**Hand-over after the visit to the rental firm**

They rent automation to electronics assemblers by the month and want a four-axis SCARA assembly robot with a small air gripper. Units move often, are programmed by strangers and come back knocked about. They would take 1,000 a year.

- Reach 600 mm, payload 6 kg. In front, the hand must also work within 180 mm of the shoulder axis.
- Hand speed at least 6 m/s across the table, 900 mm/s lifting, 2,000°/s turning. Repeatability ±0.02 mm.
- It presses connectors home with 100 N.
- It stands at the edge of their tables, on four M8 bolts at 150 × 132 mm and two 6 mm dowels 92 mm apart. Parts pass in front, 80 to 230 mm below the mounting face. The guard's roof is 650 mm above that face.
- The gripper takes components 3 to 5 mm wide, up to 100 g. Their other tools clamp on a 20 mm h7 round.
- Mass 25 kg at most, for lifting by one person.
- Their cabinets drive four motors at 220 V, 1,100 W in all, and give 24 V and 5 V.
- At the head: 16 signal lines of 0.5 A, and two 6 bar air lines for 6 mm tube.
- Indoors, 0 to 40 °C, IP20.
- Nothing that feeds the head may catch on a sleeve or a guard.
- A wrong program at full speed may cost a cheap part, never a joint.
- The load stays up when the drives cut out, and can then be moved by hand.
- Their depot renews whatever wears, with hex keys.
- Cost to make: 3,500 euros, without cabinet.

We have milling, turning, grinding, sheet metal, welding, painting and assembly in house. Our regular suppliers cover castings in most metals, forgings, extrusions, plastic and rubber mouldings, gears, sintered parts, springs, cable sets and circuit boards.

## Design

**What the hand speed asks of the joints**

I divide the reach into links of 325 and 275 mm. With the shoulder at 400°/s (7.0 rad/s) and the elbow at 650°/s (11.3 rad/s), the straight arm's hand moves at 0.6 × 7.0 + 0.275 × 11.3 = 7.3 m/s. Folding the elbow to 150° brings the shaft to 163 mm from the shoulder axis.

The payload at full reach is 6 × 0.6² = 2.16 kg m². I estimate that the arm adds about as much again, so the shoulder turns some 4.3 kg m².

**Shoulder and elbow drives**

A repeatability of 0.02 mm at 600 mm is 0.002°. A planetary reducer with 3 arcminutes of play would already give 0.5 mm at the hand, so both joints get strain wave reducers. Their crossed roller bearings also carry the links.

The shoulder has a size 25 unit, 81:1 with the circular spline as output, rated at 63 N m and 137 N m peak. The peak gives 137 / 4.3 = 32 rad/s², or full speed in about 0.22 s. The elbow has a size 20 unit, 50:1, rated at 25 N m and 56 N m peak. Both motors turn about 5,400 rpm at full speed.

A 200 W motor would give the shoulder 0.637 × 81 = 52 N m, less than the reducer can carry, so it gets 400 W. On torque, 200 W would do at the elbow. I use the 400 W motor there too, so the depot stocks one arm motor.

**Feeding the head with nothing to snag**

A hose from base to head is the cheapest way, but it swings outside the arm and gets torn off. Hollow motors and reducers would take the cables through the joints, at a price that the cost aim doesn't allow. I lead the harness round ordinary drives instead. It climbs a riser behind the shoulder into a cap, drops along the shoulder axis into the inner arm, drops again along the elbow axis into a housing below, and rises through a narrow upright into the outer arm.

The upright swings round the inner arm's end. That arm therefore narrows to a 46 mm waist, which lets the elbow fold to 150°.

The bundle is 13 mm across and no member is over 4 mm, so that each bears 500° of twist a metre. The free length of 222 mm at the shoulder then bears 111°, and the 267 mm at the elbow 133°. The joints turn 136° and 150°. The harness lies in a flat S, so that bending takes up the rest. I treat it as a wearing part.

**Lift and roll on one shaft**

A separate screw beside a splined quill needs two guides and a yoke. One 20 mm ball screw spline does both jobs: turning its ball nut lifts the shaft, and turning its spline nut rolls it. The tool's 20 mm seat is the shaft itself.

The 200 W lift motor drives the ball nut through a 36:21 belt. With a 20 mm lead it gives 0.637 × 1.714 × 2π / 0.02 = 343 N before losses, rated at 280 N. Lifting at 1,100 mm/s takes 5,657 rpm. Rolling alone would also lift the shaft, so the ball nut follows the roll, and both at full speed take 6,314 rpm. Motors of this size seldom pass 6,000 rpm, so the controller must slow the lift during a fast roll; the brief's 900 mm/s and 2,000°/s together take 5,200 rpm. The 100 W roll motor drives through two belts, 10:1 in all, for 3 N m and 2,300°/s.

Both motors have brakes. With only the ball nut held, the load would screw the shaft down through it. A button in the frame's side wall releases both brakes on 24 V.

The roof decides the turret. If the shaft's upper stop collar and its ring had to stay above the turret, which ends at 402 mm, the shaft would rise to 402 + 200 + 8 + 9 = 619 mm, with the gripper's hoses looping above that. The collar sinks into a closed well instead, and the shaft tops out at 493 mm.

**Stops for other people's programs**

At full speed the shoulder carries ½ × 4.3 × 7.0² = 105 J. A lug under the inner arm meets a TPU wedge at 137.1°, one degree past the working range. The wedges sit on a 7075 block whose foot is sunk 16 mm into the base, so the pocket's walls take the blow and two M8 screws only hold the block down. At the elbow, wedges on the frame meet the inner arm's flank at 151.1°. Glued to the frame, they couldn't be renewed with hex keys, so each is glued to a 2 mm steel plate that two countersunk M3 socket screws hold. The holes over the screws take 12% of the wedge's face. On the shaft, split collars with ribs in grooves carry TPU rings, halved like them, which meet the nuts 1 and 2 mm past the stroke. Glued to the nuts, the rings too would be beyond hex keys.

**How 1,000 a year shapes the pieces**

Iron castings would weigh 2.7 times as much as aluminium and use up the mass limit. Milling the links from solid would miss the cost aim. Base, riser, cap, inner arm and frame are gravity die cast in A356 and milled only where something seats. The inner arm needs a sand core for its closed channel. The elbow housing is investment cast, because its upright has 2 mm walls.

The head's cover, the belly cover and the shaft's guard are moulded in PC-ABS. Lids and cable brackets are laser cut sheet. Motor flanges are turned with both pilots in one chucking, which keeps motor and reducer in line. Three pulleys are stock; the two on the nuts and the large one on the intermediate shaft are made. All have grooves without backlash.

**Building it and opening it again**

The shoulder motor goes into the base with its flange and wave generator, then the reducer, riser and stop block. The inner arm is screwed on from above before the cap closes over it. The frame is lowered on to the inner arm and screwed to it from below. The shaft enters from below through both nuts, and the ball nut's screws are tightened last, once the shaft has centred it.

The harness plugs in at its ends, with two earth rings screwed on, and is renewed with the base's user socket attached. That socket's own screws need a nut driver, so it sits on a small plate that comes with the harness and is held by two socket screws. The elbow drive lifts off and leaves the joint standing. Changing the shoulder motor takes off cap, arm and stop block. The two belts round the shaft are changed with the shaft out.

**Check against the brief**

Reach is met at 325 + 275 = 600 mm. Payload is met in lifting force: 6 kg and the shaft weigh about 65 N, against 280 N. How the reducers' bearings bear it at full reach is to be tested. Close work is met in front at 163 mm. Towards the rear, software limits the fold to as little as 108° on one side, which leaves 355 mm, to keep the arm off the cap and the plugs.

Hand speed (7.3 m/s), lift (1,100 mm/s) and roll (2,300°/s) are met. Repeatability is to be tested. The 100 N press is met in force at the shaft's end, with 280 N from the lift drive; through the small gripper's fingers it is missed, as they hold only 3.6 N. A press foot on the tool clamp must carry it past them; how it reaches below the finger tips and yet stays off the parts while they pick has to be worked out.

Bolts and dowels match the table. The finger tips travel from 58 to 258 mm below the mounting face, so the working height is met. The same gripper can't pass over the table, even fully raised. The roof is met, with the hose loop at about 560 mm.

The jaws take 2.1 to 6.1 mm. At 12 N each and a friction of 0.15 they hold 3.6 N against a weight of 1.0 N: met at rest, but missed at full speed, where the roll adds 40.1 rad/s and the part sits 14.5 mm off the shaft's axis: 100 g then pulls with 0.1 × (0.325 × 7.0² + 0.275 × 18.3² + 0.0145 × 58.4²) = 15.7 N. The gripper must give over 15.7 / (2 × 0.15) = 52 N a jaw, braking not counted; whether the components bear that is to be tested. Its size, and the hanger to carry it, have to be worked out. Other tools find a 20 mm h7 end.

Mass is met at 20.2 kg with gripper. Motor power is met at 400 + 400 + 200 + 100 = 1,100 W. Brakes and lamp run on the cabinet's 24 V, the encoders on its 5 V. Twenty signal lines and two air lines reach the head: met, though the hose between the 6 mm fittings is only 4 × 2.5 mm and restricts flow.

IP20 is to be tested; the gap round the shaft is 10 mm, less than the 12 mm test finger. The temperature range is to be tested.

Snagging is missed at the gripper's two 2 mm hoses, which loop above the turret into the hollow shaft and come out again beside the gripper. Between base and head, everything else runs inside. A hood below the roof must close in the loop, and a cover on the hanger the lower ends; how far the hoses swing as the shaft sinks and rolls has to be worked out first.

Overrun is to be tested at the stops, and the wedges are renewed after a full-speed hit. Stopping the shoulder's 105 J in the 8.8° before metal meets metal takes 684 N m on average, or 159 rad/s². On an elbow that holds, the payload then puts 6 × 0.6 × 159 × 0.275 = 157 N m, against its reducer's peak of 56 N m. Whether the elbow gives way through its motor in time, or needs a slipping clutch, has to be worked out first. On the lift, the arms of the upper nut's bracket are the weak spot, and their stress in such a hit must be calculated too. Towards the cap the need is missed: there, as on the roll, only the controller's limits guard the robot. A TPU pad on the cap must meet the head first, and the controller must stop the head further off than the present 15 mm to make room for it; what then reaches the elbow's reducer and the two M6 screws through cap and riser has to be worked out. An overrun roll costs only the gripper's hoses. Holding the load is met: it puts 65 × 0.02 / 2π = 0.21 N m on each nut. The lift brake holds 1.5 × 1.714 = 2.6 N m at the ball nut, and the roll brake 0.32 × 10 = 3.2 N m at the spline nut. Moving it by hand is missed: the button frees the load, but it needs the cabinet's 24 V, and the load sinks unless it is held. The brake board must release it in short pulses, so that it comes down in small steps; their circuit has to be worked out and their length tested. The rental firm must also say whether its cabinets keep the 24 V on when the drives cut out; if not, the board needs a battery for the brakes.

Depot repair with hex keys alone is met: the elbow's stop wedges are renewed with their plates, the shaft's stop rings with their collars and the harness's user socket with its plate, all held by socket screws. The shoulder's wedges are renewed with their block, which two M8 screws free: it stands 20 mm above the base and lifts 16 mm out of its pocket, 36 mm in all, under a cap 70 mm up. The shoulder motor and the shaft's belts are long jobs. Harness life is the weakest point and is to be tested, once a sum shows how the flat S takes up the last 25° at the shoulder and 17° at the elbow.

Cost is not worked out; parts and hours must be priced against the 3,500 euros before release. Ordinary drives with the cables led round them and near-shape castings serve it.

I haven't yet drawn the press foot, the stronger gripper, the hood, the hanger's cover, the cap's pad and the brake board's pulse circuit into the model that follows. All of them hold up its release, the brake board's first.

design.py (build123d, millimetres) builds the pieces and their assembly, and ends with product, the parts list, where each made piece names the folder of its shop programs. Its other words: bodies: what moves as one, the first standing still; joins: how the copies of a body hold; joints: a tree, each at 0 in the pose drawn; stops: copies that meet at the end of a range; couples: gears, screws, belts and cables; order: each copy with the way it comes from, and how far; show: about six seconds of the product at work; stands: false if it is held, hung or bolted down; mounted: what a wall, door or bench holds; in_place: wound, tied or threaded where it sits; yearly: how many are made in a year; spec: the ratings, loads, sizes and flows of such a product; drives: what moves each axis; tools: tool points with their payload; unit: two parts of one bought reducer or screw; harnesses: wires and cables with their ends, holds and runs, cut to length; tolerances: datums, sizes and fits that matter, by piece. Part 1 of 4:

FILE: design.py
"""Four-axis SCARA robot, 600 mm reach, 6 kg payload, with inside cabling and a small gripper.

Each link has its origin on its joint's axis, at the level of the table, and points along -x.
"""
import math
from functools import cache

from build123d import *


# ---- Axes and pose
INNER_LINK, OUTER_LINK, STROKE = 325, 275, 200
J1_POSE, J2_POSE = 8, -23
J1_RANGE, J2_RANGE, J4_RANGE = 136, 150, 360
J1_STOP, J2_STOP = 137.1, 151.1  # where the buffers are met; no metal meets metal before 145.9 and 155.6
CAP_BERTH, CABLE_ROOM = 15, (340, 100)  # the controller keeps the nose so far off the cap, and the shaft out of a strip behind the base (length, half width)
J1_RATIO, J2_RATIO, LEAD = 80, 50, 20
SHAFT_X = -OUTER_LINK
TABLE_Z = 58  # the table's top above the finger tips

# ---- Shop standards
DRAFT, STOCK, WAX_STOCK, FIT, LEAD_IN = 1.05, 1.5, 1, 0.03, 0.5  # cast sides lean by the draft
PILOT_FIT, FLOAT = 0.01, 0.4  # play of the ground pilots of motors and reducers, and of a seat that must not centre its piece
PITCH = {2: 0.4, 3: 0.5, 4: 0.7, 5: 0.8, 6: 1, 8: 1.25}
CLEAR = {2: 2.4, 3: 3.4, 4: 4.5, 5: 5.5, 6: 6.6, 8: 9}
COUNTERBORE = {3: 6, 4: 7.5, 5: 9.5, 6: 11, 8: 14}
RUN_OUT = 3  # pitches of drilled hole under a blind thread
THREAD, DEEP_THREAD = {3: 8, 4: 7.5, 5: 10.5}, 11.5  # depths of blind threads
LID_T, PLATE_T, BOARD_T, BOARD_R = 1.5, 2, 1.6, 2
STANDOFF_D, STANDOFF_L, CLINCH_D = 4.2, 8, 5.4
DOWEL, DOWEL_SUNK, DOWEL_ROOM = (4, 12), 7, 5.5
DOWEL_SLIP = DOWEL[0] + FIT  # a dowel is pressed into one piece and slips into the other
DOWEL_TIGHT = DOWEL[0] - 0.02  # an ISO 2338 m6 dowel in a through hole is held by its interference alone
ZERO_PIN_D, ZERO_PIN_DEPTH, J1_ZERO, J2_ZERO = 4, 6, (38, 26), (-36, 21)  # with the lids off, a gauge pin through cap or elbow housing finds the joint's zero in the inner arm
CENTRE = [(0, 0)]


def ring(diameter, count, start=None, x=0):
    """Points evenly spaced on a circle; by default they straddle the x axis."""
    turns = [math.radians((180 / count if start is None else start) + 360 * k / count) for k in range(count)]
    return [(x + diameter / 2 * math.cos(a), diameter / 2 * math.sin(a)) for a in turns]


def both(*points):
    """Each point and its mirror image across the x axis."""
    return [(x, side * y) for x, y in points for side in (1, -1)]


# An outline is a list of circles (x, y, radius), counter-clockwise, joined by their tangents.
def oblong(x0, x1, y0, y1, r):
    return [(x1 - r, y0 + r, r), (x1 - r, y1 - r, r), (x0 + r, y1 - r, r), (x0 + r, y0 + r, r)]


def slot(x0, x1, y, width):
    return [(x1, y, width / 2), (x0, y, width / 2)]


def disc(diameter, x=0, y=0):
    return [(x, y, diameter / 2)]


def grown(circles, by):
    return [(x, y, r + by) for x, y, r in circles]


def lean(height, angle=DRAFT):
    return abs(height) * math.tan(math.radians(angle))


# ---- Servo motors: 60 and 40 mm square flanges
MOTOR_60 = dict(side=60, corner=81, pilot=50, circle=70, screw=5, ear=7, shaft=14, reach=30, shoulder=17)
MOTOR_40 = dict(side=40, corner=54, pilot=30, circle=46, screw=4, ear=5.5, shaft=8, reach=25, shoulder=10)
PILOT_H, SHOULDER_H = 3, 5
MOTOR_SEAL_D = 53  # an O-ring under the motor's face
ARM_MOTOR_L, J3_MOTOR_L, J4_MOTOR_L = 94, 100, 102
SOCKET_BOX, ARM_MOTOR_SOCKETS, END_SOCKET_PITCH = (6, 22, 34), 50, 12
MOTOR_KEY, MOTOR_KEY_AT = (5, 16), 20  # DIN 6885 A, width and length
IDLER_KEY = (3, 25)
KEY_SEAT = {5: (3, 2.3), 3: (1.8, 1.4)}  # DIN 6885 depths in shaft and hub

# ---- Reducers
SEAL_D, SEAL_CORD, SEAL_GROOVE, SEAL_PILOT_H = 66, 1.5, (2.2, 1.15), 2
J1_OD, J1_RING_H, J1_OUT_D, J1_H = 110, 20, 85, 29  # size 25, hat type
J1_RING_HOLES, J1_OUT_HOLES = ring(102, 16), ring(77, 16)
J2_OD, J2_BODY_D, J2_OUT_D, J2_SEAT_H, J2_H = 93, 72, 48, 28, 38  # size 20, cup type
J2_RING_HOLES, J2_RING_THREADS, J2_OUT_HOLES = ring(82, 8), ring(82, 8, 0), ring(32, 8)
J2_FLANGE_SCREWS, J2_FLANGE_NOTCHES = J2_RING_THREADS[::2], [[(1.3 * x, 1.3 * y, 4.7), (x, y, 4.7)] for x, y in J2_RING_HOLES]
WAVE_HUB_D, WAVE_HUB_L, WAVE_WASHER = 26, 25.5, (19, 5.3, 3.5)
J1_FLANGE_D, J1_FLANGE_BOSS = 109.8, (84, 3)  # the J1 flange is free in the base, as the reducer centres it; its motor sits on a boss
MOTOR_FLANGE_T, FLANGE_RECESS = 18, SEAL_PILOT_H + 1  # the holes of the motor's screws end 2 short of the grease room

# ---- Base
FOOT_T, BASE_TOP = 12, 138
FOOT = oblong(-66, 105, -75, 75, 9)
FOOT_HOLES, FOOT_DOWELS, FOOT_DOWEL_D = both((-54, 66), (96, 66)), both((-56, 46)), 6
FOOT_SEAT_D, FOOT_SEAT_Z = 18, 10.5  # lowered corners, for M8 washers
FOOT_RELIEF, FOOT_RELIEF_H = oblong(-80, -30, -40, 40, 9), 1.5
BASE_BODY = [(80, -50.5, 12), (80, 50.5, 12), (0, 0, 62.5)]
BASE_BOX, BASE_EDGE = oblong(50, 129.5, -37, 37, 13), 6  # connector box at the rear
BAND_Z, BAND_END, BAND_DEPTH, BAND_SLOPE, BAND_CORNER = (32, 116), 23, 1.5, 5, 5
BASE_ROOM = [(74, -46, 8), (74, 46, 8), (0, 0, 54)]
BOX_ROOM, LEDGE_Z, DECK_Z = oblong(56.5, 118, -31, 31, 7), 86, 126
MOTOR_PASSAGE = 90
J1_Z = BASE_TOP - J1_RING_H
J1_MOTOR_Z = J1_Z - MOTOR_FLANGE_T
J1_SEAT_Z = J1_MOTOR_Z + J1_FLANGE_BOSS[1]
BOTTOM_PLATE = [[(77, -54, 9), (77, 54, 9), (0, 54, 9), (3, 0, 61), (0, -54, 9)], oblong(60, 121, -34, 34, 9)]
BOTTOM_RECESS, BOTTOM_SCREWS = 3.5, both((4, 58), (72, 58))
DECK_HOLE, DECK_HOLE_Z = oblong(92, 121, -13, 13, 7), 112
REAR_X, REAR_SEAT_Z = 124, (13, 127)
REAR_PLATE, USER_PLATE, REAR_WINDOW = oblong(-31, 31, 15, 101.6, 3), oblong(-31, 31, 102, 125, 3), oblong(-22, 22, 20, 119, 7)  # across y and z
REAR_SCREWS, USER_PLATE_SCREWS = [(y, z) for y in (-26, 26) for z in (22, 92)], [(-26, 113), (26, 113)]
AIR_INLETS, SIGNAL_SOCKET, POWER_SOCKET, BASE_USER_SOCKET = [(-10, 29), (10, 29)], (0, 51), (0, 84), (0, 110)
HATCH_Y, HATCH, HATCH_WINDOW = 58.5, oblong(14, 80, 17, 85, 5), oblong(23, 71, 22, 80, 5)  # to the cell and J1's plugs; across x and z
HATCH_SCREWS = [(x, z) for x in (19, 75) for z in (22, 80)]
EARTH_LUG, EARTH_LUG_Z, BASE_EARTH, BASE_EARTH_Y = oblong(55, 86, 33, 43.5, 3), 62, (64, 71), 42
SIDE_PLUG_ANGLE, SIDE_PLUG_Z, SIDE_PLUG_D, SIDE_PLUG_DEPTH = 257, 87, 11.2, 9.5
SIDE_PLUG_R = BASE_BODY[-1][2] - lean(SIDE_PLUG_Z - FOOT_T) - BAND_DEPTH
STOP_FOOT, STOP_FOOT_Z, STOP_PLAY = oblong(60, 84, -51, 51, 9), 122, 0.05  # sunk in the deck, whose pocket takes the blow
STOP_SCREWS, STOP_SCREW_Z, STOP_THREAD = both((69, 42)), 129.5, 20
ANVIL_Z, ANVIL_TOP = 143, 158  # its head passes over the reducer's screws and the riser's toe
J1_BUFFER, J1_BUFFER_AT = (37, 11.5, 22, 12), 41  # a wedge, so that the lug squeezes it evenly: length, thin end, thick end, height; where it begins along the lug
PLUG_STAY, PLUG_STAY_Y, PLUG_STAY_FOOT = oblong(64, 114, 35, 111, 2), (-19, -7), (36, 66)  # on the signal socket's flange; its web across x and z
PLUG_XS, PLUG_Z, PLUG_TIE, USER_TIE = {"motors": 80, "24V": 105}, 65, 24, (102, 102)  # plug pairs on that web, tied so far above and below
BATTERY_BOARD, BATTERY_BOARD_X, BATTERY_BOARD_Y = (46, 84), 57, 8  # its cell's end lies 25 behind the hatch
BATTERY_BOARD_HOLES, CELL_HOLDER_HOLES = both((-18, 37), (18, 37)), [(-5.5, 23.25), (-17.5, -23.25)]

# ---- Riser and shoulder cap
RISER_TOP, CAP_Z, CAP_TOP, CAP_WALL = 192, 208, 245, 4
RISER_BACK = [(113, -20, 12), (113, 20, 12)]
RISER_FRONT, RISER_TOE, RISER_TOE_T = 98, 86, 3.5
RISER_FLAT, RISER_SWEEP = 8, 28  # beside its flat middle the front is swept back, out of the arm's way when it overruns
RISER_DUCT, DUCT_X = oblong(102, 121, -12.5, 12.5, 7), 111.5
RISER_SCREWS, RISER_SCREW_Z, RISER_DOWELS = both((112, 20)), 207, both((119, 18.5))
RISER_PLUG_ANGLE, RISER_PLUG_Z, RISER_PLUG_DEPTH = 45, 178, 5.5  # screws that close the holes for a user's cable clip
CAP = [*RISER_BACK, (0, 0, 50.5)]
CAP_COVE, CAP_EDGE, CAP_LOWER_EDGE, CAP_PARTING, CAP_RING_D, CAP_RING_Z = 14, 2.5, 1.5, 242, 78, 205.5
CAP_LID, CAP_SCREWS = grown(CAP, -3), both((-30, 30), (36, 37.5), (98, 26.5))
LAMP_X, LAMP_D, LAMP_BASE_H, LAMP_THREAD, LAMP_STEM = 64, 22, 9, 12, 5

# ---- Cable ways
BUNDLE_D, HOSE_D, MOTOR_CABLE_D, ENCODER_CABLE_D = 13, 4, 3.1, 3  # no member is over 4, so each bears 500 degrees a metre and flexing on a radius of 24
GUARD_D, GUARD_BORE, GUARD_COLLAR, GUARD_SEAT, GUARD_SKIRT, GUARD_HOLE = 46, 42, (52, 1.5), 7, 8, 49  # the collar is wider than the hole that faces it, so the sleeve can't leave
GUARD_PRESS, GUARD_LIP, GUARD_DISH = 0.1, 1.5, (70, 3, 75)  # the cap's floor falls away round the sleeve's lip: diameter, depth, angle
TIE_BAR, TIE_BAR_PITCH, TIE_AT, SPOT_FACE_D, TIE_THREAD = (7.5, 2), 26, 9, 10, 5.5
CAP_TIE, ARM_TIE, ELBOW_TIE = (69, 217, 1), (-124, 185, -1), (-46, 135, -1)  # x, height of the bosses' faces, way of the tongue
LAMP_PLUG_Y, LAMP_TIE, TIE_SLOT, TIE_SLOT_PITCH = -25, -20, 3, 9  # the cap's bar has a wing for the lamp's plug

# ---- Inner arm
ARM_Z, ARM_TOP, ARM_WALL = 160, 203, 6.5
ARM_PLAN = [(44, 45), (-8, 45), (-245, 22), (-INNER_LINK, 28), (-374.5, 28)]  # x and half width; the waist clears the upright at the J2 stop
HUB_Z, HUB_D, LUG = J1_Z + J1_H, 86, oblong(-79, -20, -24, 24, 4)
GREASE_ROOM_H, ARM_SCREW_Z = 7, 160
ARM_WELL_D, ARM_NECK, ARM_ROOM_X, ARM_WAIST_WALL = 60, 29, -52, 4
ARM_EARTH, ARM_BOSS_Z = (-146, 13), ARM_TIE[1]
ARM_WINDOW, ARM_LID = slot(-146, -124, 0, 37), oblong(-178, -92, -27, 27, 9)  # the window is short and round-ended, as the arm carries torsion
ARM_LID_SCREWS = both((-170, 19), (-100, 19))  # none in the narrow strips beside the window
ARM_END, ARM_END_PLATE, ARM_END_SCREWS = ARM_PLAN[-1][0], oblong(-27.5, 27.5, ARM_Z, ARM_TOP, 1), [(y, z) for y in (-22, 22) for z in (165, 198)]
ARM_END_WINDOW, ARM_END_STOCK = oblong(-14, 14, 169, 183, 4), 2
J2_Z, J2_SCREW_Z = 201, 194

# ---- Elbow housing
ELBOW_Z, ELBOW_TOP, ELBOW_WALL = 118.5, 157, 3.5
UPRIGHT_X, UPRIGHT = -81, [(-73.5, 0, 7), (-83, 2, 9), (-83, -2, 9)]
UPRIGHT_DUCT, CABLE_HOLE = grown(UPRIGHT, -2), oblong(-91, -67, -10, 10, 8.5)
ELBOW = [(0, 0, 40), *UPRIGHT[1:]]
ELBOW_ROOM = [(0, 0, 40 - ELBOW_WALL), *grown(UPRIGHT[1:], -2.5)]
ELBOW_FLANGE, ELBOW_FLANGE_TOP, ELBOW_DOWELS = oblong(-92, -64, -29, 29, 5), 212, both((-79, 24.5))
UPRIGHT_COLLAR, UPRIGHT_COLLAR_Z = oblong(-92, -64, -13, 13, 7), 203.5
ELBOW_SCREWS, ELBOW_LID_SCREWS = both((-84, 17), (-74, 17)), both((25, 23), (-18, 29.5), (-58, 16))

# ---- Belts, 5 mm pitch round tooth: teeth of the large pulley, the small one and the belt; width; lower edge
BELT_PITCH, BELT_LAND, BELT_BACK, TOOTH_R, TOOTH_H = 5, 0.57, 1.15, 1.5, 2.06  # HTD 5M
GROOVE_R, GROOVE_DEPTH, GROOVE_FLARE, GROOVE_TIP_R = 1.5, 2.2, 6, 0.4  # HTD 5M groove without backlash: the anodising takes up the last 0.03
TOOTH_INSET, GROOVE_INSET = BELT_LAND + TOOTH_H - TOOTH_R, BELT_LAND + GROOVE_DEPTH - GROOVE_R  # from the pitch line to their centres
J3_BELT = dict(large=36, small=21, teeth=73, width=9, z=236)
J4_OUT_BELT = dict(large=56, small=16, teeth=69, width=12, z=218)
J4_IN_BELT = dict(large=40, small=14, teeth=63, width=9, z=197)
BELT_SIDE, PULLEY_FLANGE_T, PULLEY_FLANGE_H = 1, 1, 2
SLACK, TAKE_UP = 1, 1.5  # travel in the slots for one belt; the J4 motor's plate also follows the bearing housing, and has twice as much


def pitch_radius(teeth):
    return teeth * BELT_PITCH / (2 * math.pi)


def centres(belt):
    """The distance between the pulleys at which the belt is taut."""
    big, small, length = pitch_radius(belt["large"]), pitch_radius(belt["small"]), belt["teeth"] * BELT_PITCH
    apart = length / 3
    for _ in range(30):
        a = math.asin((big - small) / apart)
        apart = (length - math.pi * (big + small) - 2 * a * (big - small)) / (2 * math.cos(a))
    return round(apart, 2)


J3_MOTOR_X = SHAFT_X + centres(J3_BELT)
IDLER_X = SHAFT_X + centres(J4_OUT_BELT)
J4_MOTOR_X = IDLER_X + centres(J4_IN_BELT)
J4_POSE = 2 * 360 / J4_OUT_BELT["large"]

# ---- Outer arm frame
NOSE_Z, FRAME_Z, SEAM_Z, NOSE_X = 191, 206, 243, -278
HEAD_R, FRAME_LEAN = 55, 3
HEAD = slot(NOSE_X, 0, 0, 2 * HEAD_R)
NOSE_COVE = [(54.5, NOSE_Z), (61, 200), (76, FRAME_Z)]
FLOOR_Z, PAD_Z, LIP_TOP, LIP_R, FRAME_ROOM_R = 214, 218, 247, 52.1, 49
TAIL_LUG, TAIL_LUG_TOP, TAIL_SCREW_Z = oblong(47.5, 53.5, -7, 7, 1.5), 260, 255
J2_SEAT_Z, J2_MOTOR_Z = J2_Z + J2_SEAT_H, J2_Z + J2_H + MOTOR_FLANGE_T
PAD, FRAME_EARTH = oblong(-136, -51, -36, 36, 9), (-61, -29)
POSTS = [slot(-232, -219, y, 13) for y in (40, -40)] + [slot(-170, -157, y, 13) for y in (40, -40)]
BRACKET_SCREWS, BRACKET_DOWELS = both((-232, 40), (-157, 40)), [(-219, 40), (-170, -40)]
BELT_ROOM, BELT_ROOM_TOP = [(J4_MOTOR_X - 2 * SLACK, 0, 15), (IDLER_X, 0, 34.5)], 209.5
IDLER_HOLE, J4_HOLE = 27, slot(J4_MOTOR_X - 2 * SLACK, J4_MOTOR_X + 2 * TAKE_UP, 0, 28)
CHEEKS, CHEEK_Z = [(-159.6, -34.6, 3), (-102.5, -8.9, 10), (-102.5, 8.9, 10), (-159.6, 34.6, 3)], 194  # the J2 stop: a horseshoe round the J4 pulley
CHEEK_FLOOR, CHEEK_FLOOR_Z = oblong(-165, -85, -HEAD_R, HEAD_R, 3), 217  # the floor is thicker over it
J2_BUFFER = (60, 7, 13, 11.5)  # a wedge on each cheek meets the inner arm's flank
J2_STOP_SCREWS, J2_SINK_D, J2_SCREW_ROOM = [(14, 0), (40, 0)], 6.72, 7.2  # they hold the wedge's plate, and are reached through the wedge
BUTTON_AT, BUTTON_WALL, BUTTON_SEAT_D = (-48, 227), (50, 53), 16  # low in the far wall, which bends, and 230 from the shaft, so the hand on it is clear of what drops
BUTTON_FLAT, BUTTON_FLAT_Z = oblong(BUTTON_AT[0] - 13, BUTTON_AT[0] + 12.5, 40, BUTTON_WALL[0], 4.2), BUTTON_AT[1] - 9  # for its nut
ACCESSORY_PADS, ACCESSORY_HOLES, ACCESSORY_Z = [slot(-193, -177, y, 10) for y in (44, -44)], both((-193, 44), (-177, 44)), 204.5
BELLY = [(-153, -22.5, 14), (-103, -10, 10), (-103, 10, 10), (-153, 22.5, 14), (IDLER_X, 0, 36.5)]
BELLY_TAIL, BELLY_SEAT = oblong(-166, -85, -50, 50, 5), [(-167.5, -32.5, 4.5), (-167.5, 32.5, 4.5), (IDLER_X, 0, 37)]  # behind its walls, the floor runs on under the cheeks
BELLY_Z, BELLY_TOP, BELLY_WALL, CHEEK_SCREWS = 192, 207, 2, both((-157, 30), (-126, 22.5))
COVER_GATE, BELLY_GATE = slot(-143, -135, LIP_R + 6, 12), slot(-180, -168, 32.8, 8)  # reliefs for the mouldings' gate marks
GATE_RELIEF, SHUT_OFF = 0.8, 3

# ---- Ball screw spline and its drives
SHAFT_D, SHAFT_BORE, SHAFT_Z, SHAFT_TOP = 20, 12, 119, 493  # tool end 20 h7
SHAFT_FLAT, SHAFT_FREE_END, SPLINE_GROOVE = (5, 15), 30, 2.4
COLLAR_D, COLLAR_T, COLLAR_GAP, COLLAR_SCREW_X, COLLAR_SEAT_Y, LOWER_COLLAR_Z = 36, 9, 1, 13.6, -4, 160
COLLAR_ZS, COLLAR_RIB, RIB_PLAY = (LOWER_COLLAR_Z, SHAFT_TOP - COLLAR_T), (18, 3), 0.1  # a rib in each collar lies in a groove of the shaft
BUFFER = (36, 22, 8)
NUT_D, NUT_RING_D, NUT_RING_H, NUT_FLANGE_D, NUT_FLANGE_T = 40, 56, 21, 72, 6
NUT_FLANGE_HOLES, NUT_PULLEY_HOLES = ring(64, 6), ring(31, 6)
SPLINE_NUT_Z, SPLINE_NUT_TOP, SPLINE_NOSE_D, SPLINE_RING_Z = 178, 223, 38, 194
SCREW_NUT_Z, SCREW_NUT_TOP = 242, 274
NUT_COVER_D, NUT_COVER_Z, NUT_COVER_SEAT = 78, 186, 4.5
PULLEY_WEB, PULLEY_SEAT, PULLEY_BORE = 8, 3.5, 21
FLANGE_RING, FLANGE_PRESS = (50, 1.5), 0.05  # bore and thickness of a pressed-on flange
BRACKET_TOP, BRACKET_HALF, BRACKET_END, BRACKET_TUNNEL = 267, 46.5, -134, (64, 6)
BRACKET = [(BRACKET_END - 4, 4 - BRACKET_HALF, 4), (BRACKET_END - 4, BRACKET_HALF - 4, 4), (-236, BRACKET_HALF - 10, 10), (SHAFT_X, 0, 38), (-236, 10 - BRACKET_HALF, 10)]
BRACKET_STEPS, BRACKET_FORK, BRACKET_SCREW_Z = (-222, -181), oblong(-222, -110, -29, 29, 9), 253
IDLER_SEAT_Z, J3_PLATE_Z, MOTOR_PLATE_T = 255, 261, 5
IDLER_SCREWS, J3_PLATE_SCREWS, J4_PLATE_SCREWS = both((-5, 37)), both((-8, 37), (22, 37)), both((-10, 28), (10, 28))  # from their axes
J3_PLATE, J4_PLATE = oblong(-30, 30, -46, 46, 3), oblong(-20, 20, -35, 35, 3)
BEARING, BEARING_FLANGE = (12, 24, 6), (26.5, 1.5)  # F6901
IDLER_Z, IDLER_BODY_D, IDLER_H, IDLER_FLANGE, IDLER_SPAN = 236, 30, 24, oblong(-15.5, 15.5, -44, 44, 6), 22
IDLER_SHAFT_Z, IDLER_END_D, IDLER_HEAD, IDLER_WASHER = 202.5, 10, (15, 1.5), (13, 4.3, 2.5)
IDLER_HUB_D, IDLER_RECESS, IDLER_THREAD = 22, (14, 6), 8

# ---- Cover
COVER_WALL, COVER_BLEND, CROWN_DROP = 2.5, 19, 17
COVER_SIDES = [(HEAD_R, SEAM_Z, SEAM_Z, SEAM_Z), (53.8, 274, 302, 291), (51.6, 277, 312, 305), (41, 425, 440, 455)]  # half width; heights at nose, middle and tail
CROWN = [(-350, 279), (-305, 332), (-250, 367), (-185, 394), (-130, 404.5), (-80, 407), (-35, 402), (5, 385.5), (34, 355), (65, 290)]
TURRET = [(-187, -20, 8), (-187, 20, 8), (SHAFT_X, 0, 28)]
TURRET_TOP, TURRET_SLOPE, TURRET_ROOT, TURRET_BLEND = 402, 1.6, 300, 7
WELL_BORE, WELL_WALL, WELL_LIP, WELL_Z, WELL_TOP = 40, 1.6, 0.7, BRACKET_TOP + NUT_FLANGE_T, 393  # the upper collar sinks into a closed well
WELL_FOOT_D, WELL_TAIL, WELL_SCREW_X = 56, 20, 45  # its foot lies between the heads of the ball nut's screws
PANEL_Z, SHAFT_HOLE, PANEL_NOTCH = 388, 44.4, disc(45, SHAFT_X)
DECK_SCREWS, PANEL_AIR, PANEL_SOCKET = [(-191, 0), (-243, 8)], both((-205, 8.5)), (-234, -14)
PANEL_TOP_X, PANEL_FOOT_X, PANEL_Y, PANEL_SCREWS = (-256, -184), (-245, -222), (-22, 22, 42), [(-240, 32), (-227, 32)]
HEAD_PLUGS, HEAD_TIE = (sum(PANEL_FOOT_X) / 2, 335), 18  # plug pairs on the panel's web, tied so far above and below
BEND_R = 2

# ---- Cable bracket, tie bracket and brake board
STAY_X, STAY_FOOT_X, STAY_Y, STAY_TOP, STAY_TIE_Z = -69, -52, (-22, 11, 46), (252, 300), 244
STAY_SCREWS = [(-57, -15), (-57, 4)]
SIDE_STAY_X, SIDE_STAY_Y, SIDE_STAY_H, SIDE_STAY_BRIDGE = (-2.5, 14.5), (-46, -32), 45, 6  # on the J3 motor's plate
SIDE_STAY_SCREWS, SIDE_STAY_SLOT = [(2, -42), (10, -42)], slot(3.5, 8.5, SIDE_STAY_H - SIDE_STAY_BRIDGE - 1.5, 3)
BRAKE_BOARD, BRAKE_BOARD_AT, BRAKE_BOARD_HOLES = (30, 46), (30, 276), [(-9, -18), (9, 18)]

# ---- Sockets and fittings
POWER_SHELL, SIGNAL_SHELL, SOCKET_FLANGE_T = (30, 36, 28), (23, 28, 22), 3.5  # barrel, square flange, pitch of its screws
PANEL_PLAY, ADAPTER_TOP, BUTTON_L = 0.3, 11, 18
POWER_PINS, SIGNAL_PINS = ring(20, 12) + ring(10, 6) + CENTRE, ring(14, 11) + ring(7, 6)
BULKHEAD_HOLE, DSUB_HOLE, DSUB_PITCH, DSUB_SCREW_HOLE = 12 + PANEL_PLAY, (27, 11.5), 33.3, 3.2  # M12, D-sub shell A
DSUB_PINS = [(2.29 * (k - 4) + row % 2 * 1.1 - 0.5, 2 - 2 * row) for row in range(3) for k in range(row // 2, 9)]

# ---- Tool, about the shaft's axis
CLAMP, CLAMP_H, CLAMP_SET_Z, CLAMP_SCREWS = oblong(-14, 17, -16, 14, 1), 20, 12, [(-10, 122), (10, 122)]
CLAMP_Z, CLAMP_HOLE = 117, 14  # the shaft's end seats on the floor round this hole
TOOL_Y, TOOL_PLATE_T, SWIVEL_T, CLAMP_THREAD = -16, 3, 3, 6
TOOL_PLATE = [(-15, 137), (-15, 78), (15, 78), (17, 100), (17, 137)]
TOOL_PLATE_HOLES = [(x, z) for x in (-7, 7) for z in (111, 129)]  # spare, for a sensor's bracket
SWIVEL_PLATE = [(19, 106), (-19, 106), (-27, 90), (-9, 58), (9, 58), (27, 90)]
SWIVEL_SCREWS, HANGER_SCREWS, SPACER_POST, SPACER_POST_L = [(-10.5, 101.5), (10.5, 101.5)], [(-6.5, 64), (6.5, 64)], (-20.5, 86), 15
DIAL_D, DIAL_Z, DIAL_SCREWS, DIAL_HOLES = 31, 84, ring(14, 4), ring(25, 8)
HANGER = [(-19, 45), (-2, 45), (-2, 26), (7, 26), (7, 53), (-11, 53), (-11, 70), (-19, 70)]  # across y and z
HANGER_W, HANGER_CORNER = 20, 3.5
GRIPPER_PLATE = [(-11, -6), (7, -6), (7, 16), (1, 18), (1, 41), (-11, 41)]
GRIPPER_PLATE_SCREWS, GRIPPER_SCREWS = [(-5, 37), (-5, 30)], [(0, 11), (0, -1)]
GRIPPER, GRIPPER_Y, GRIPPER_Z, GRIPPER_RAIL = (15, 14, 24), -12, -7, (28, 8, 4)
GRIPPER_PORTS, GRIPPER_PORT_Z = [(10, -15), (10, -9)], 14
JAW_X, JAW_HALF, JAW_TRAVEL, JAW_SCREW_Z = 4.25, 3.5, 2, (-15, -20)
FINGER_NOTCH = [(-3.2, -51.5), (-2.4, -54), (-3.2, -56.5)]  # it centres round work, and holds flat work at two lands
FINGER = [(-3.2, -58), (-1, -58), (0, -42), (3.2, -34), (3.2, -12), (-3.2, -12), *FINGER_NOTCH]
FINGER_HOLES, FINGER_HOLE_D = [(0, z) for z in JAW_SCREW_Z], 2.1  # close holes: the screws take the grip in shear


# ---------------------------------------------------------------- Features
def tangents(circles):
    """The outward normal, as an angle, of the tangent from each circle to the next."""
    return [math.atan2(b[1] - a[1], b[0] - a[0]) - math.acos((a[2] - b[2]) / math.dist(a[:2], b[:2]))
            for a, b in zip(circles, circles[1:] + circles[:1])]


def outline(circles, z=0):
    """The face inside an outline, at height z."""
    def on(circle, a):
        return Vector(circle[0] + circle[2] * math.cos(a), circle[1] + circle[2] * math.sin(a), z)
    if len(circles) == 1:
        return Face(Wire.make_circle(circles[0][2], Plane(origin=(*circles[0][:2], z))))
    normals, edges = tangents(circles), []
    for k, circle in enumerate(circles):
        start, end = normals[k - 1], normals[k]
        edges.append(Edge.make_three_point_arc(on(circle, start), on(circle, start + (end - start) % math.tau / 2), on(circle, end)))
        edges.append(Edge.make_line(on(circle, end), on(circles[(k + 1) % len(circles)], end)))
    return Face(Wire(edges))


def pad(circles, z0, z1, plane=Plane.XY, mode=Mode.ADD):
    return extrude(plane * outline(circles, z0), amount=z1 - z0, dir=plane.z_dir, mode=mode)


def pocket(circles, z0, z1, plane=Plane.XY):
    pad(circles, z0, z1, plane, Mode.SUBTRACT)


def drafted(circles, z0, z1, angle=DRAFT, edge=0, mode=Mode.ADD):
    """A cast or moulded pad or pocket that narrows from z0 to z1, where its edge is rounded."""
    body = Solid.make_loft([outline(circles, z0).outer_wire(), outline(grown(circles, -lean(z1 - z0, angle)), z1).outer_wire()], ruled=True)
    add(body.fillet(edge, level(body, z1)) if edge else body, mode=mode)


def blend(part, z, radius):
    """Rounds the roots of what stands on the largest flat face at height z."""
    face = part.faces().filter_by(Plane.XY).filter_by_position(Axis.Z, z - 0.01, z + 0.01).sort_by(SortBy.AREA)[-1]
    fillet([edge for wire in face.inner_wires() for edge in wire.edges()], radius)


def level(body, z):
    """The edges that lie flat at height z."""
    return ShapeList(e for e in body.edges() if all(abs((e @ t).Z - z) < 1e-4 for t in (0, 0.5, 1)))


def holes(points, diameter, z0, z1, plane=Plane.XY):
    extrude([plane * outline(disc(diameter, *p), z0) for p in points], amount=z1 - z0, dir=plane.z_dir, mode=Mode.SUBTRACT)


def tapped(points, size, z, depth, plane=Plane.XY):
    """Blind threads from the face at z; a negative depth goes down."""
    holes(points, size, z, z + depth, plane)
    holes(points, size - PITCH[size], z + depth, z + depth + math.copysign(RUN_OUT * PITCH[size], depth), plane)


def reamed(points, diameter, z, depth):
    holes(points, diameter, z, z + depth)
    holes(points, round(diameter - 0.2, 1), z + depth, z + depth + math.copysign(1, depth))


def turned(*profile, mode=Mode.ADD):
    """A body of revolution about z, from (diameter, height) corners."""
    revolve(Face(Wire.make_polygon([(d / 2, 0, z) for d, z in profile])), Axis.Z, mode=mode)


def tube(outer, inner, z0, z1, mode=Mode.ADD):
    turned((inner, z0), (outer, z0), (outer, z1), (inner, z1), mode=mode)


def seat(diameter, mouth, floor, x=0):
    """A bore with a lead-in chamfer at its mouth."""
    pocket(disc(diameter, x), mouth, floor)
    add(Solid.make_cone(diameter / 2 + LEAD_IN, diameter / 2, LEAD_IN, Plane(origin=(x, 0, mouth), z_dir=(0, 0, floor - mouth))), mode=Mode.SUBTRACT)


def block(x0, x1, y0, y1, z0, z1, mode=Mode.ADD):
    add(Solid.make_box(x1 - x0, y1 - y0, z1 - z0, Plane(origin=(x0, y0, z0))), mode=mode)


def hexagon(flats, z0, z1, mode=Mode.ADD):
    corners = [(*p, z0) for p in ring(flats / math.cos(math.pi / 6), 6, 0)]
    extrude(Face(Wire.make_polygon(corners)), amount=z1 - z0, dir=(0, 0, 1), mode=mode)


def hub_keyway(bore, width, z0, z1):
    block(0, bore / 2 + KEY_SEAT[width][1], -width / 2, width / 2, z0, z1, Mode.SUBTRACT)


def key_place(shaft, key, z):
    """Where a key lies in the +x side of a shaft."""
    return Plane(origin=(shaft / 2 - KEY_SEAT[key[0]][0], 0, z), x_dir=(0, 0, 1), z_dir=(1, 0, 0)).location


def flat_plate(circles, thickness, *patterns):
    """A plate on z = 0 with (points, diameter) patterns of holes."""
    with BuildPart() as plate:
        pad(circles, 0, thickness)
        for points, diameter in patterns:
            holes(points, diameter, 0, thickness)
    return plate.part


def cornered_plate(corners, thickness, radius, *patterns):
    with BuildPart() as plate:
        with BuildSketch() as shape:
            Polygon(*corners, align=None)
            fillet(shape.vertices(), radius)
        extrude(amount=thickness, dir=(0, 0, 1))
        for points, diameter in patterns:
            holes(points, diameter, 0, thickness)
    return plate.part


def tie_holes(tie):
    return both((tie[0], TIE_BAR_PITCH / 2))


def tie_slots(x, y, upright=True):
    """A slot on either side of the wires, for a cable tie."""
    r, sides = TIE_SLOT / 2, (TIE_SLOT_PITCH / 2, -TIE_SLOT_PITCH / 2)
    return [[(x + side, y + r, r), (x + side, y - r, r)] if upright else slot(x - r, x + r, y + side, TIE_SLOT) for side in sides]


def wedge(length, thin, thick):
    return [(0, 0), (length, 0), (length, thick), (0, thin)]


# ---------------------------------------------------------------- Base and C-bracket
SIDE_PLUG = Rot(0, 0, SIDE_PLUG_ANGLE) * Pos(SIDE_PLUG_R, 0, SIDE_PLUG_Z) * Rot(0, 90, 0)


def sunk_band():
    """What the slides leave out round the base's front: a band with sloping edges and round corners."""
    low, high, run = *BAND_Z, 2 * BAND_SLOPE
    floor = Plane(Pos(0, BAND_DEPTH - BASE_BODY[-1][2] - lean(FOOT_T), 0) * Rot(90 - DRAFT, 0, 0))
    end = oblong(-20, BAND_END, low - 0.5, high + 0.5, BAND_CORNER)
    with BuildPart() as band:
        loft([floor * outline(grown(end, k * BAND_SLOPE), k * BAND_DEPTH) for k in (-0.5, 2)], ruled=True)
        mirror(about=Plane.XZ)
        block(-80, 5, -80, 80, low - run, high + run)
        block(-80, 80, -80, 80, low - run + 1, high + run - 1, Mode.INTERSECT)
        steps = [(low - run, BAND_DEPTH), (low, -BAND_DEPTH), (high, -BAND_DEPTH), (high + run, BAND_DEPTH)]
        add(Solid.make_loft([outline(grown(BASE_BODY, out - lean(z - FOOT_T)), z).outer_wire() for z, out in steps], ruled=True), mode=Mode.SUBTRACT)
    return band.part


def foot_seat(x, y):
    """A washer's seat, open to the foot's corner."""
    x0, x1, y0, y1 = (v + math.copysign(10, v) + side * (10 + FOOT_SEAT_D / 2) for v in (x, y) for side in (-1, 1))
    return oblong(x0, x1, y0, y1, FOOT_SEAT_D / 2)


def base_casting():
    top = BASE_TOP + STOCK
    with BuildPart() as base:
        drafted(FOOT, -STOCK, FOOT_T, edge=0.8)
        drafted(BASE_BODY, FOOT_T, top, edge=BASE_EDGE)
        blend(base, FOOT_T, 2)
        add(sunk_band(), mode=Mode.SUBTRACT)
        for point in FOOT_HOLES:
            drafted(grown(foot_seat(*point), lean(4, 5)), FOOT_SEAT_Z + 4, FOOT_SEAT_Z, 5, mode=Mode.SUBTRACT)
        drafted(grown(BASE_BOX, lean(FOOT_T + STOCK)), -STOCK, top, edge=BASE_EDGE)
        with BuildPart(mode=Mode.SUBTRACT):
            drafted(BASE_ROOM, -STOCK, LEDGE_Z, edge=3)
            drafted(BOX_ROOM, -STOCK, DECK_Z, edge=3)
            drafted(EARTH_LUG, LEDGE_Z + 1, EARTH_LUG_Z, edge=2, mode=Mode.SUBTRACT)
        drafted(disc(J1_OD - 2 * STOCK), top, J1_SEAT_Z + STOCK, edge=2, mode=Mode.SUBTRACT)
        drafted(disc(MOTOR_PASSAGE), J1_SEAT_Z + STOCK, LEDGE_Z, mode=Mode.SUBTRACT)
    return base.part


def make_base():
    with BuildPart() as base:
        add(base_casting())
        split(bisect_by=Plane.XY)
        split(bisect_by=Plane.XY.offset(BASE_TOP), keep=Keep.BOTTOM)
        for lobe in BOTTOM_PLATE:
            pocket(grown(lobe, 0.5), 0, BOTTOM_RECESS)
        pocket(FOOT_RELIEF, 0, FOOT_RELIEF_H)
        tapped(BOTTOM_SCREWS, 3, BOTTOM_RECESS, THREAD[3])
        holes(FOOT_HOLES, CLEAR[8], 0, FOOT_T)  # four M8 bolts
        holes(FOOT_DOWELS, FOOT_DOWEL_D, 0, FOOT_T)  # 6 H7
        seat(J1_OD, BASE_TOP, J1_SEAT_Z)
        tapped(J1_RING_HOLES, 4, J1_SEAT_Z, -DEEP_THREAD)
        pocket(grown(STOP_FOOT, STOP_PLAY), BASE_TOP, STOP_FOOT_Z)
        tapped(STOP_SCREWS, 8, STOP_FOOT_Z, -STOP_THREAD)
        reamed(RISER_DOWELS, DOWEL[0], BASE_TOP, -DOWEL_SUNK)
        holes(RISER_SCREWS, 6, BASE_TOP, DECK_Z - 3)
        pocket(DECK_HOLE, BASE_TOP, DECK_HOLE_Z)
        block(REAR_X, REAR_X + 10, -50, 50, *REAR_SEAT_Z, Mode.SUBTRACT)
        pocket(REAR_WINDOW, REAR_X, REAR_X - 10, Plane.YZ)
        holes(REAR_SCREWS + USER_PLATE_SCREWS, 3, REAR_X, REAR_X - 11, Plane.YZ)
        pocket(grown(HATCH, 0.4), -HATCH_Y, -HATCH_Y - 5, Plane.XZ)
        pocket(HATCH_WINDOW, -HATCH_Y, 8 - HATCH_Y, Plane.XZ)
        holes(HATCH_SCREWS, 3, -HATCH_Y, 8 - HATCH_Y, Plane.XZ)
        holes([BASE_EARTH], SPOT_FACE_D, -BASE_EARTH_Y, -BASE_EARTH_Y - 2, Plane.XZ)
        holes([BASE_EARTH], 4, -BASE_EARTH_Y, 10 - BASE_EARTH_Y, Plane.XZ)
        with Locations(SIDE_PLUG):
            CounterSinkHole(2.5, SIDE_PLUG_D / 2, SIDE_PLUG_DEPTH, 90)
        tapped(CENTRE, 5, 0, -SIDE_PLUG_DEPTH, Plane(SIDE_PLUG))
    return base.part


def make_bottom_plate():
    with BuildPart() as plate:
        for lobe in BOTTOM_PLATE:
            pad(lobe, 0, LID_T)
        holes(BOTTOM_SCREWS, CLEAR[3], 0, LID_T)
        holes([(BATTERY_BOARD_X + x, BATTERY_BOARD_Y + y) for x, y in BATTERY_BOARD_HOLES], STANDOFF_D, 0, LID_T)
    return plate.part


def make_battery_hatch():
    return flat_plate(HATCH, LID_T, (HATCH_SCREWS, CLEAR[3]))


def dsub_holes(at):
    return [(at[0] + side * DSUB_PITCH / 2, at[1]) for side in (1, -1)]


def dsub_window(at):
    return oblong(at[0] - DSUB_HOLE[0] / 2, at[0] + DSUB_HOLE[0] / 2, at[1] - DSUB_HOLE[1] / 2, at[1] + DSUB_HOLE[1] / 2, 2)


def flange_holes(shell, at=(0, 0)):
    return [(at[0] + x * shell[2] / 2, at[1] + y * shell[2] / 2) for x in (1, -1) for y in (1, -1)]


SOCKET_SCREWS = flange_holes(POWER_SHELL, POWER_SOCKET) + flange_holes(SIGNAL_SHELL, SIGNAL_SOCKET)


def make_connector_plate():
    return flat_plate(REAR_PLATE, PLATE_T, (REAR_SCREWS + SOCKET_SCREWS, CLEAR[3]), (AIR_INLETS, BULKHEAD_HOLE), ([POWER_SOCKET], POWER_SHELL[0] + PANEL_PLAY),
                      ([SIGNAL_SOCKET], SIGNAL_SHELL[0] + PANEL_PLAY))


def make_user_socket_plate():  # it is renewed with the harness, whose socket it carries
    with BuildPart() as plate:
        add(flat_plate(USER_PLATE, PLATE_T, (USER_PLATE_SCREWS, CLEAR[3]), (dsub_holes(BASE_USER_SOCKET), DSUB_SCREW_HOLE)))
        pocket(dsub_window(BASE_USER_SOCKET), 0, PLATE_T)
    return plate.part


PLUG_STAY_SCREWS = SOCKET_SCREWS[-2:]
PLUG_STAY_SLOTS = [s for x in PLUG_XS.values() for side in (1, -1) for s in tie_slots(x, PLUG_Z + side * PLUG_TIE)] + tie_slots(*USER_TIE, upright=False)
PLUG_STAY_NOTCH = disc(SIGNAL_SHELL[0] - 3, *SIGNAL_SOCKET)


def make_plug_bracket():  # it comes out with the connector plate, so no pull reaches the solder cups
    web, foot = PLUG_STAY_Y[0] - PLATE_T / 2, REAR_X - SOCKET_FLANGE_T - PLATE_T / 2
    section = folded((PLUG_XS["24V"], web), (foot, web), (foot, PLUG_STAY_Y[1]))
    with BuildPart() as bracket:
        extrude(Plane.XY.offset(PLUG_STAY_FOOT[0]) * section, amount=PLUG_STAY_FOOT[1] - PLUG_STAY_FOOT[0], dir=(0, 0, 1))
        pad(PLUG_STAY, -PLUG_STAY_Y[0], PLATE_T - PLUG_STAY_Y[0], Plane.XZ)
        for tie_slot in PLUG_STAY_SLOTS:
            pocket(tie_slot, -PLUG_STAY_Y[0], PLATE_T - PLUG_STAY_Y[0], Plane.XZ)
        holes(PLUG_STAY_SCREWS, CLEAR[3], foot - PLATE_T, REAR_X, Plane.YZ)
        pocket(PLUG_STAY_NOTCH, foot - PLATE_T, REAR_X, Plane.YZ)
    return bracket.part


def motor_flange(diameter, ring_holes, boss=(0, 0), notches=()):
    """Centres a 60 mm motor, on z = 0, on its reducer's pilot"""
    with BuildPart() as flange:
        pad(disc(diameter), boss[1], MOTOR_FLANGE_T)
        chamfer(flange.edges().filter_by(GeomType.CIRCLE), LEAD_IN)
        if boss[1]:
            pad(disc(boss[0]), 0, boss[1])
        seat(MOTOR_60["pilot"], 0, MOTOR_FLANGE_T)
        seat(SEAL_D, MOTOR_FLANGE_T, MOTOR_FLANGE_T - FLANGE_RECESS)
        tube(MOTOR_SEAL_D + 2 * SEAL_GROOVE[0], MOTOR_SEAL_D, 0, SEAL_GROOVE[1], Mode.SUBTRACT)
        tapped(ring(MOTOR_60["circle"], 4), 5, 0, THREAD[5])
        holes(*ring_holes, 0, MOTOR_FLANGE_T)
        for notch in notches:
            pocket(notch, 0, MOTOR_FLANGE_T)
    return flange.part


def make_j1_motor_flange():
    return motor_flange(J1_FLANGE_D, (J1_RING_HOLES, CLEAR[4]), J1_FLANGE_BOSS)


def make_j2_motor_flange():  # notched round the reducer's screws, so it lifts off with motor and wave generator and leaves the joint standing
    return motor_flange(J2_OD, (J2_FLANGE_SCREWS, CLEAR[5]), notches=J2_FLANGE_NOTCHES)


def make_wave_generator_washer():
    return make_ring(*WAVE_WASHER)


def clear_throat(section):
    """Cuts a side view of the bracket's throat across the middle, and swept back on either side."""
    extrude(section, amount=90, both=True, mode=Mode.SUBTRACT)
    for side in (1, -1):
        crease = Axis((RISER_FRONT, side * RISER_FLAT, 0), (0, 0, 1))
        extrude(section.rotate(crease, -side * RISER_SWEEP), amount=90, both=True, mode=Mode.SUBTRACT)


RISER_PLUGS = [Pos(x, y, RISER_PLUG_Z) * Rot(0, 0, math.copysign(RISER_PLUG_ANGLE, y)) * Pos(r - lean(RISER_PLUG_Z - BASE_TOP + STOCK), 0) * Rot(0, 90 - DRAFT, 0)
               for x, y, r in RISER_BACK]


def riser_casting():
    top = RISER_TOP + STOCK
    with BuildSketch(Plane.XZ) as throat:
        Polygon((60, BASE_TOP + RISER_TOE_T), (RISER_FRONT, BASE_TOP + RISER_TOE_T), (RISER_FRONT + 1, top), (60, top), align=None)
        fillet(throat.vertices().group_by(Axis.Y)[0].sort_by(Axis.X)[-1], 3)
    with BuildPart() as riser:
        drafted([*RISER_BACK, (RISER_TOE + 4, 16, 4), (RISER_TOE + 4, -16, 4)], BASE_TOP - STOCK, top)
        clear_throat(throat.sketch)
        drafted(grown(RISER_DUCT, 1), BASE_TOP - STOCK, top, mode=Mode.SUBTRACT)
    return riser.part


def make_riser():
    with BuildPart() as riser:
        add(riser_casting())
        split(bisect_by=Plane.XY.offset(BASE_TOP))
        split(bisect_by=Plane.XY.offset(RISER_TOP), keep=Keep.BOTTOM)
        holes(RISER_SCREWS, CLEAR[6], BASE_TOP, RISER_TOP)
        reamed(RISER_DOWELS, DOWEL_SLIP, BASE_TOP, DOWEL_ROOM)
        reamed(RISER_DOWELS, DOWEL[0], RISER_TOP, -DOWEL_SUNK)
        for plug in RISER_PLUGS:
            tapped(CENTRE, 3, 0, -RISER_PLUG_DEPTH, Plane(plug))
    return riser.part


def cap_casting():
    parting, floor, front = CAP_PARTING, CAP_Z + CAP_WALL, RISER_FRONT + 1
    with BuildSketch(Plane.XZ) as throat:
        Polygon((-60, RISER_TOP - 5), (front + 0.2, RISER_TOP - 5), (front - 0.3, CAP_Z), (-60, CAP_Z), align=None)
        fillet(throat.vertices().group_by(Axis.Y)[-1].sort_by(Axis.X)[-1], CAP_COVE)
    with BuildPart() as cap:
        drafted(CAP, parting, RISER_TOP - STOCK)
        clear_throat(throat.sketch)
        fillet(level(cap.part, CAP_Z).sort_by(Axis.X)[0], CAP_LOWER_EDGE)
        drafted(disc(CAP_RING_D), CAP_Z, CAP_RING_Z, 5)
        drafted(CAP, parting, CAP_TOP, edge=CAP_EDGE)
        with BuildPart(mode=Mode.SUBTRACT) as room:
            drafted(grown(CAP, -5), CAP_TOP, floor, edge=2)
            for x, y in CAP_SCREWS:
                drafted([(x, y, 4.5), (min(x, 1.5 * x), 1.5 * y, 4.5)], floor, CAP_TOP, mode=Mode.SUBTRACT)
            for point in [*tie_holes(CAP_TIE), J1_ZERO]:
                drafted(disc(8.5, *point), floor, CAP_TIE[1] + 1, mode=Mode.SUBTRACT)
            blend(room, floor, 1.5)
        drafted(oblong(front + 3, 119.3, -12.5, 12.5, 7), floor + 2, RISER_TOP - STOCK, mode=Mode.SUBTRACT)
        drafted(oblong(front - 1, 117, -11.5, 11.5, 7), floor + 0.5, floor - 6, 35, mode=Mode.SUBTRACT)  # a ramp where the harness leaves the duct
        drafted(disc(GUARD_HOLE - 2 * STOCK), floor, CAP_RING_Z, mode=Mode.SUBTRACT)
        drafted(disc(GUARD_DISH[0]), floor, floor - GUARD_DISH[1], GUARD_DISH[2], mode=Mode.SUBTRACT)
    return cap.part


def make_shoulder_cap():
    with BuildPart() as cap:
        add(cap_casting())
        split(bisect_by=Plane.XY.offset(RISER_TOP))
        pocket(grown(CAP_LID, 0.4), CAP_TOP, CAP_TOP - LID_T)
        tapped(CAP_SCREWS, 3, CAP_TOP - LID_T, -THREAD[3])
        holes(tie_holes(CAP_TIE), SPOT_FACE_D, CAP_TIE[1], CAP_TIE[1] + 2)
        tapped(tie_holes(CAP_TIE), 3, CAP_TIE[1], -TIE_THREAD)
        holes(RISER_SCREWS, CLEAR[6], RISER_TOP, RISER_SCREW_Z)
        holes(RISER_SCREWS, COUNTERBORE[6], RISER_SCREW_Z, CAP_TOP)
        reamed(RISER_DOWELS, DOWEL_SLIP, RISER_TOP, DOWEL_ROOM)
        seat(GUARD_HOLE, CAP_RING_Z, CAP_Z + CAP_WALL)
        holes([J1_ZERO], ZERO_PIN_D, CAP_Z, CAP_TOP)
    return cap.part


def make_cap_lid():
    return flat_plate(CAP_LID, LID_T, (CAP_SCREWS, CLEAR[3]), ([(LAMP_X, 0)], BULKHEAD_HOLE))

def make_tie_bar():
    half = TIE_BAR_PITCH / 2
    with BuildPart() as bar:
        add(flat_plate([(0, half, TIE_BAR[0] / 2), (0, -half, TIE_BAR[0] / 2)], TIE_BAR[1], (both((0, half)), CLEAR[3])))
        block(0, TIE_AT + 4, -4, 4, 0, TIE_BAR[1])  # a tongue with a head, for the cable tie
        pad(oblong(TIE_AT + 3, TIE_AT + 6, -6, 6, 1), 0, TIE_BAR[1])
    return bar.part


def make_cap_tie_bar():
    with BuildPart() as bar:
        add(make_tie_bar())
        block(-TIE_BAR[0] / 2, TIE_BAR[0] / 2, LAMP_PLUG_Y, -TIE_BAR_PITCH / 2, 0, TIE_BAR[1])
        pad(slot(LAMP_TIE - 3, TIE_AT, LAMP_PLUG_Y, TIE_BAR[0]), 0, TIE_BAR[1])
        pad(oblong(LAMP_TIE - 7, LAMP_TIE - 3, LAMP_PLUG_Y - 6, LAMP_PLUG_Y + 6, 1), 0, TIE_BAR[1])
        holes([(0, -TIE_BAR_PITCH / 2)], CLEAR[3], 0, TIE_BAR[1])
    return bar.part


GUARD_PLUG = [(GUARD_D - 0.4, -GUARD_SEAT), (GUARD_D + GUARD_PRESS, 1 - GUARD_SEAT), (GUARD_D + GUARD_PRESS, 0), (GUARD_COLLAR[0], 0)]
GUARD_OUTSIDE = [GUARD_COLLAR, (GUARD_D, GUARD_COLLAR[1]), (GUARD_D, GUARD_SKIRT)]


def make_guard_sleeve():  # a closed ring with round lips
    with BuildPart() as sleeve:
        turned(*GUARD_PLUG, *GUARD_OUTSIDE, (GUARD_BORE, GUARD_SKIRT), (GUARD_BORE, -GUARD_SEAT))
        fillet(sleeve.edges().filter_by(GeomType.CIRCLE).group_by(SortBy.RADIUS)[0], GUARD_LIP)
    return sleeve.part


def make_ring(outer, inner, height):
    """Washers, standoffs and other plain rings."""
    with BuildPart() as plain:
        tube(outer, inner, 0, height)
    return plain.part


def lug_flank(side):
    """Where a buffer's thin end meets the lug at the J1 stop: x runs out along the lug, y away from it."""
    return Rot(0, 0, 180 + side * J1_STOP) * Rot(90 - 90 * side, 0, 0) * Pos(J1_BUFFER_AT, LUG[1][1] + LUG[1][2])


def anvil_plan():
    backs = [(lug_flank(1) * Pos(*corner)).position for corner in wedge(*J1_BUFFER[:3])[2:]]
    with BuildSketch() as plan:
        Polygon(*[(p.X, p.Y) for p in backs[::-1]], *[(p.X, -p.Y) for p in backs], align=None)
        fillet(plan.vertices(), LEAD_IN)
    return plan.face()


def make_j1_stop_block():  # two screws free it, and the reducer lifts out past its pocket
    with BuildPart() as stop:
        extrude(Plane.XY.offset(BASE_TOP) * anvil_plan(), amount=ANVIL_Z - BASE_TOP)
        pad(STOP_FOOT, BASE_TOP, ANVIL_Z, mode=Mode.INTERSECT)
        extrude(Plane.XY.offset(ANVIL_Z) * anvil_plan(), amount=ANVIL_TOP - ANVIL_Z)
        pad(STOP_FOOT, STOP_FOOT_Z, BASE_TOP)
        holes(STOP_SCREWS, CLEAR[8], STOP_FOOT_Z, STOP_SCREW_Z)
        holes(STOP_SCREWS, COUNTERBORE[8], STOP_SCREW_Z, BASE_TOP)
    return stop.part


def make_stop_buffer(length, thin, thick, height, screws=()):
    with BuildPart() as buffer:
        with BuildSketch():
            Polygon(*wedge(length, thin, thick), align=None)
        extrude(amount=height / 2, both=True)
        if screws:
            holes(screws, J2_SCREW_ROOM, 0, -thick, Plane.XZ)
    return buffer.part


def make_j2_stop_plate():
    length, half = J2_BUFFER[0], J2_BUFFER[3] / 2
    with BuildPart() as plate:
        pad(oblong(0, length, -half, half, 1), 0, PLATE_T)
        with Locations(*[(x, y, PLATE_T) for x, y in J2_STOP_SCREWS]):
            CounterSinkHole(CLEAR[3] / 2, J2_SINK_D / 2, PLATE_T, 90)
    return plate.part


def make_shaft_buffer():  # half a ring, renewed with the half collar that carries it
    with BuildPart() as buffer:
        tube(BUFFER[0], BUFFER[1], 0, BUFFER[2])
        split(bisect_by=Plane.XZ.offset(COLLAR_GAP / 2))
    return buffer.part


# ---------------------------------------------------------------- Inner arm and elbow housing
ARM_BOSSES, ARM_J2_ZERO = [ARM_EARTH, *tie_holes(ARM_TIE)], (J2_ZERO[0] - INNER_LINK, J2_ZERO[1])


def arm_plan(inset, z):
    side = [(x - inset * (k == 0) + (inset - ARM_END_STOCK) * (x == ARM_END), y - inset) for k, (x, y) in enumerate(ARM_PLAN)]
    with BuildSketch(Plane.XY.offset(z)) as plan:
        Polygon(*side, *[(x, -y) for x, y in side[::-1]], align=None)
        corners = plan.vertices().sort_by(Axis.X)
        fillet(corners[2:-2], 300)
        corners = plan.vertices().sort_by(Axis.X)
        fillet(corners[:2] + corners[-2:], 2.5 - inset)
    return plan.sketch.face()


def inner_arm_outside():
    top = ARM_TOP + STOCK
    with BuildPart() as arm:
        loft([arm_plan(0, ARM_Z), arm_plan(lean(top - ARM_Z), top)], ruled=True)
        drafted(LUG, ARM_Z, HUB_Z - STOCK)
        blend(arm, ARM_Z, 2)
        drafted(disc(HUB_D), ARM_Z, HUB_Z - STOCK)
        drafted(disc(SEAL_D - 2 * STOCK), HUB_Z - STOCK, HUB_Z + GREASE_ROOM_H - STOCK, edge=2, mode=Mode.SUBTRACT)
    return arm.part


def inner_arm_core():
    """The cable channel, with its four openings"""
    low, high = ARM_Z + ARM_WALL - 1, ARM_TOP - ARM_WALL
    waist_x, waist = ARM_PLAN[2][0], ARM_PLAN[2][1] - ARM_WAIST_WALL
    with BuildPart() as core:
        with BuildSketch(Plane.XY.offset(low)) as channel:
            side = [(ARM_ROOM_X, 35), (waist_x, waist), (-INNER_LINK, waist)]
            Polygon(*side, *[(x, -y) for x, y in side[::-1]], align=None)
            fillet(channel.vertices().group_by(Axis.X)[-1], 8)
        extrude(amount=high - low)
        fillet([e for e in level(core.part, low) + level(core.part, high) if e.center().X > 1 - INNER_LINK], 3)
        with BuildSketch(Plane.XZ.shift_origin((-INNER_LINK, 0, 0))):  # the roof slopes down to the J2 screws' seat, with no edge for the harness
            Polygon((0, J2_SCREW_Z - STOCK), (25, J2_SCREW_Z - STOCK), (45, high), (0, high), align=None)
        extrude(amount=30, both=True, mode=Mode.SUBTRACT)
        for boss in ARM_BOSSES:
            drafted(disc(9, *boss), high, ARM_BOSS_Z - 1, mode=Mode.SUBTRACT)
        pad(oblong(-ARM_NECK / 2, ARM_NECK / 2, low, high, 3), ARM_ROOM_X - 5, -20, Plane.YZ)
        well = Solid.make_cylinder(ARM_WELL_D / 2, high - low, Plane.XY.offset(low))
        add(well.fillet(3, well.edges().filter_by(GeomType.CIRCLE)))
        drafted(disc(GUARD_D - 2 * STOCK), high - 1, ARM_TOP + 18)
        drafted(disc(GUARD_D - 2, -INNER_LINK), J2_SCREW_Z - STOCK, ARM_Z - 18)
        drafted(ARM_WINDOW, low + 1, ARM_Z - 18)
        pad(ARM_END_WINDOW, ARM_END - 18, -INNER_LINK, Plane.YZ)
    return core.part
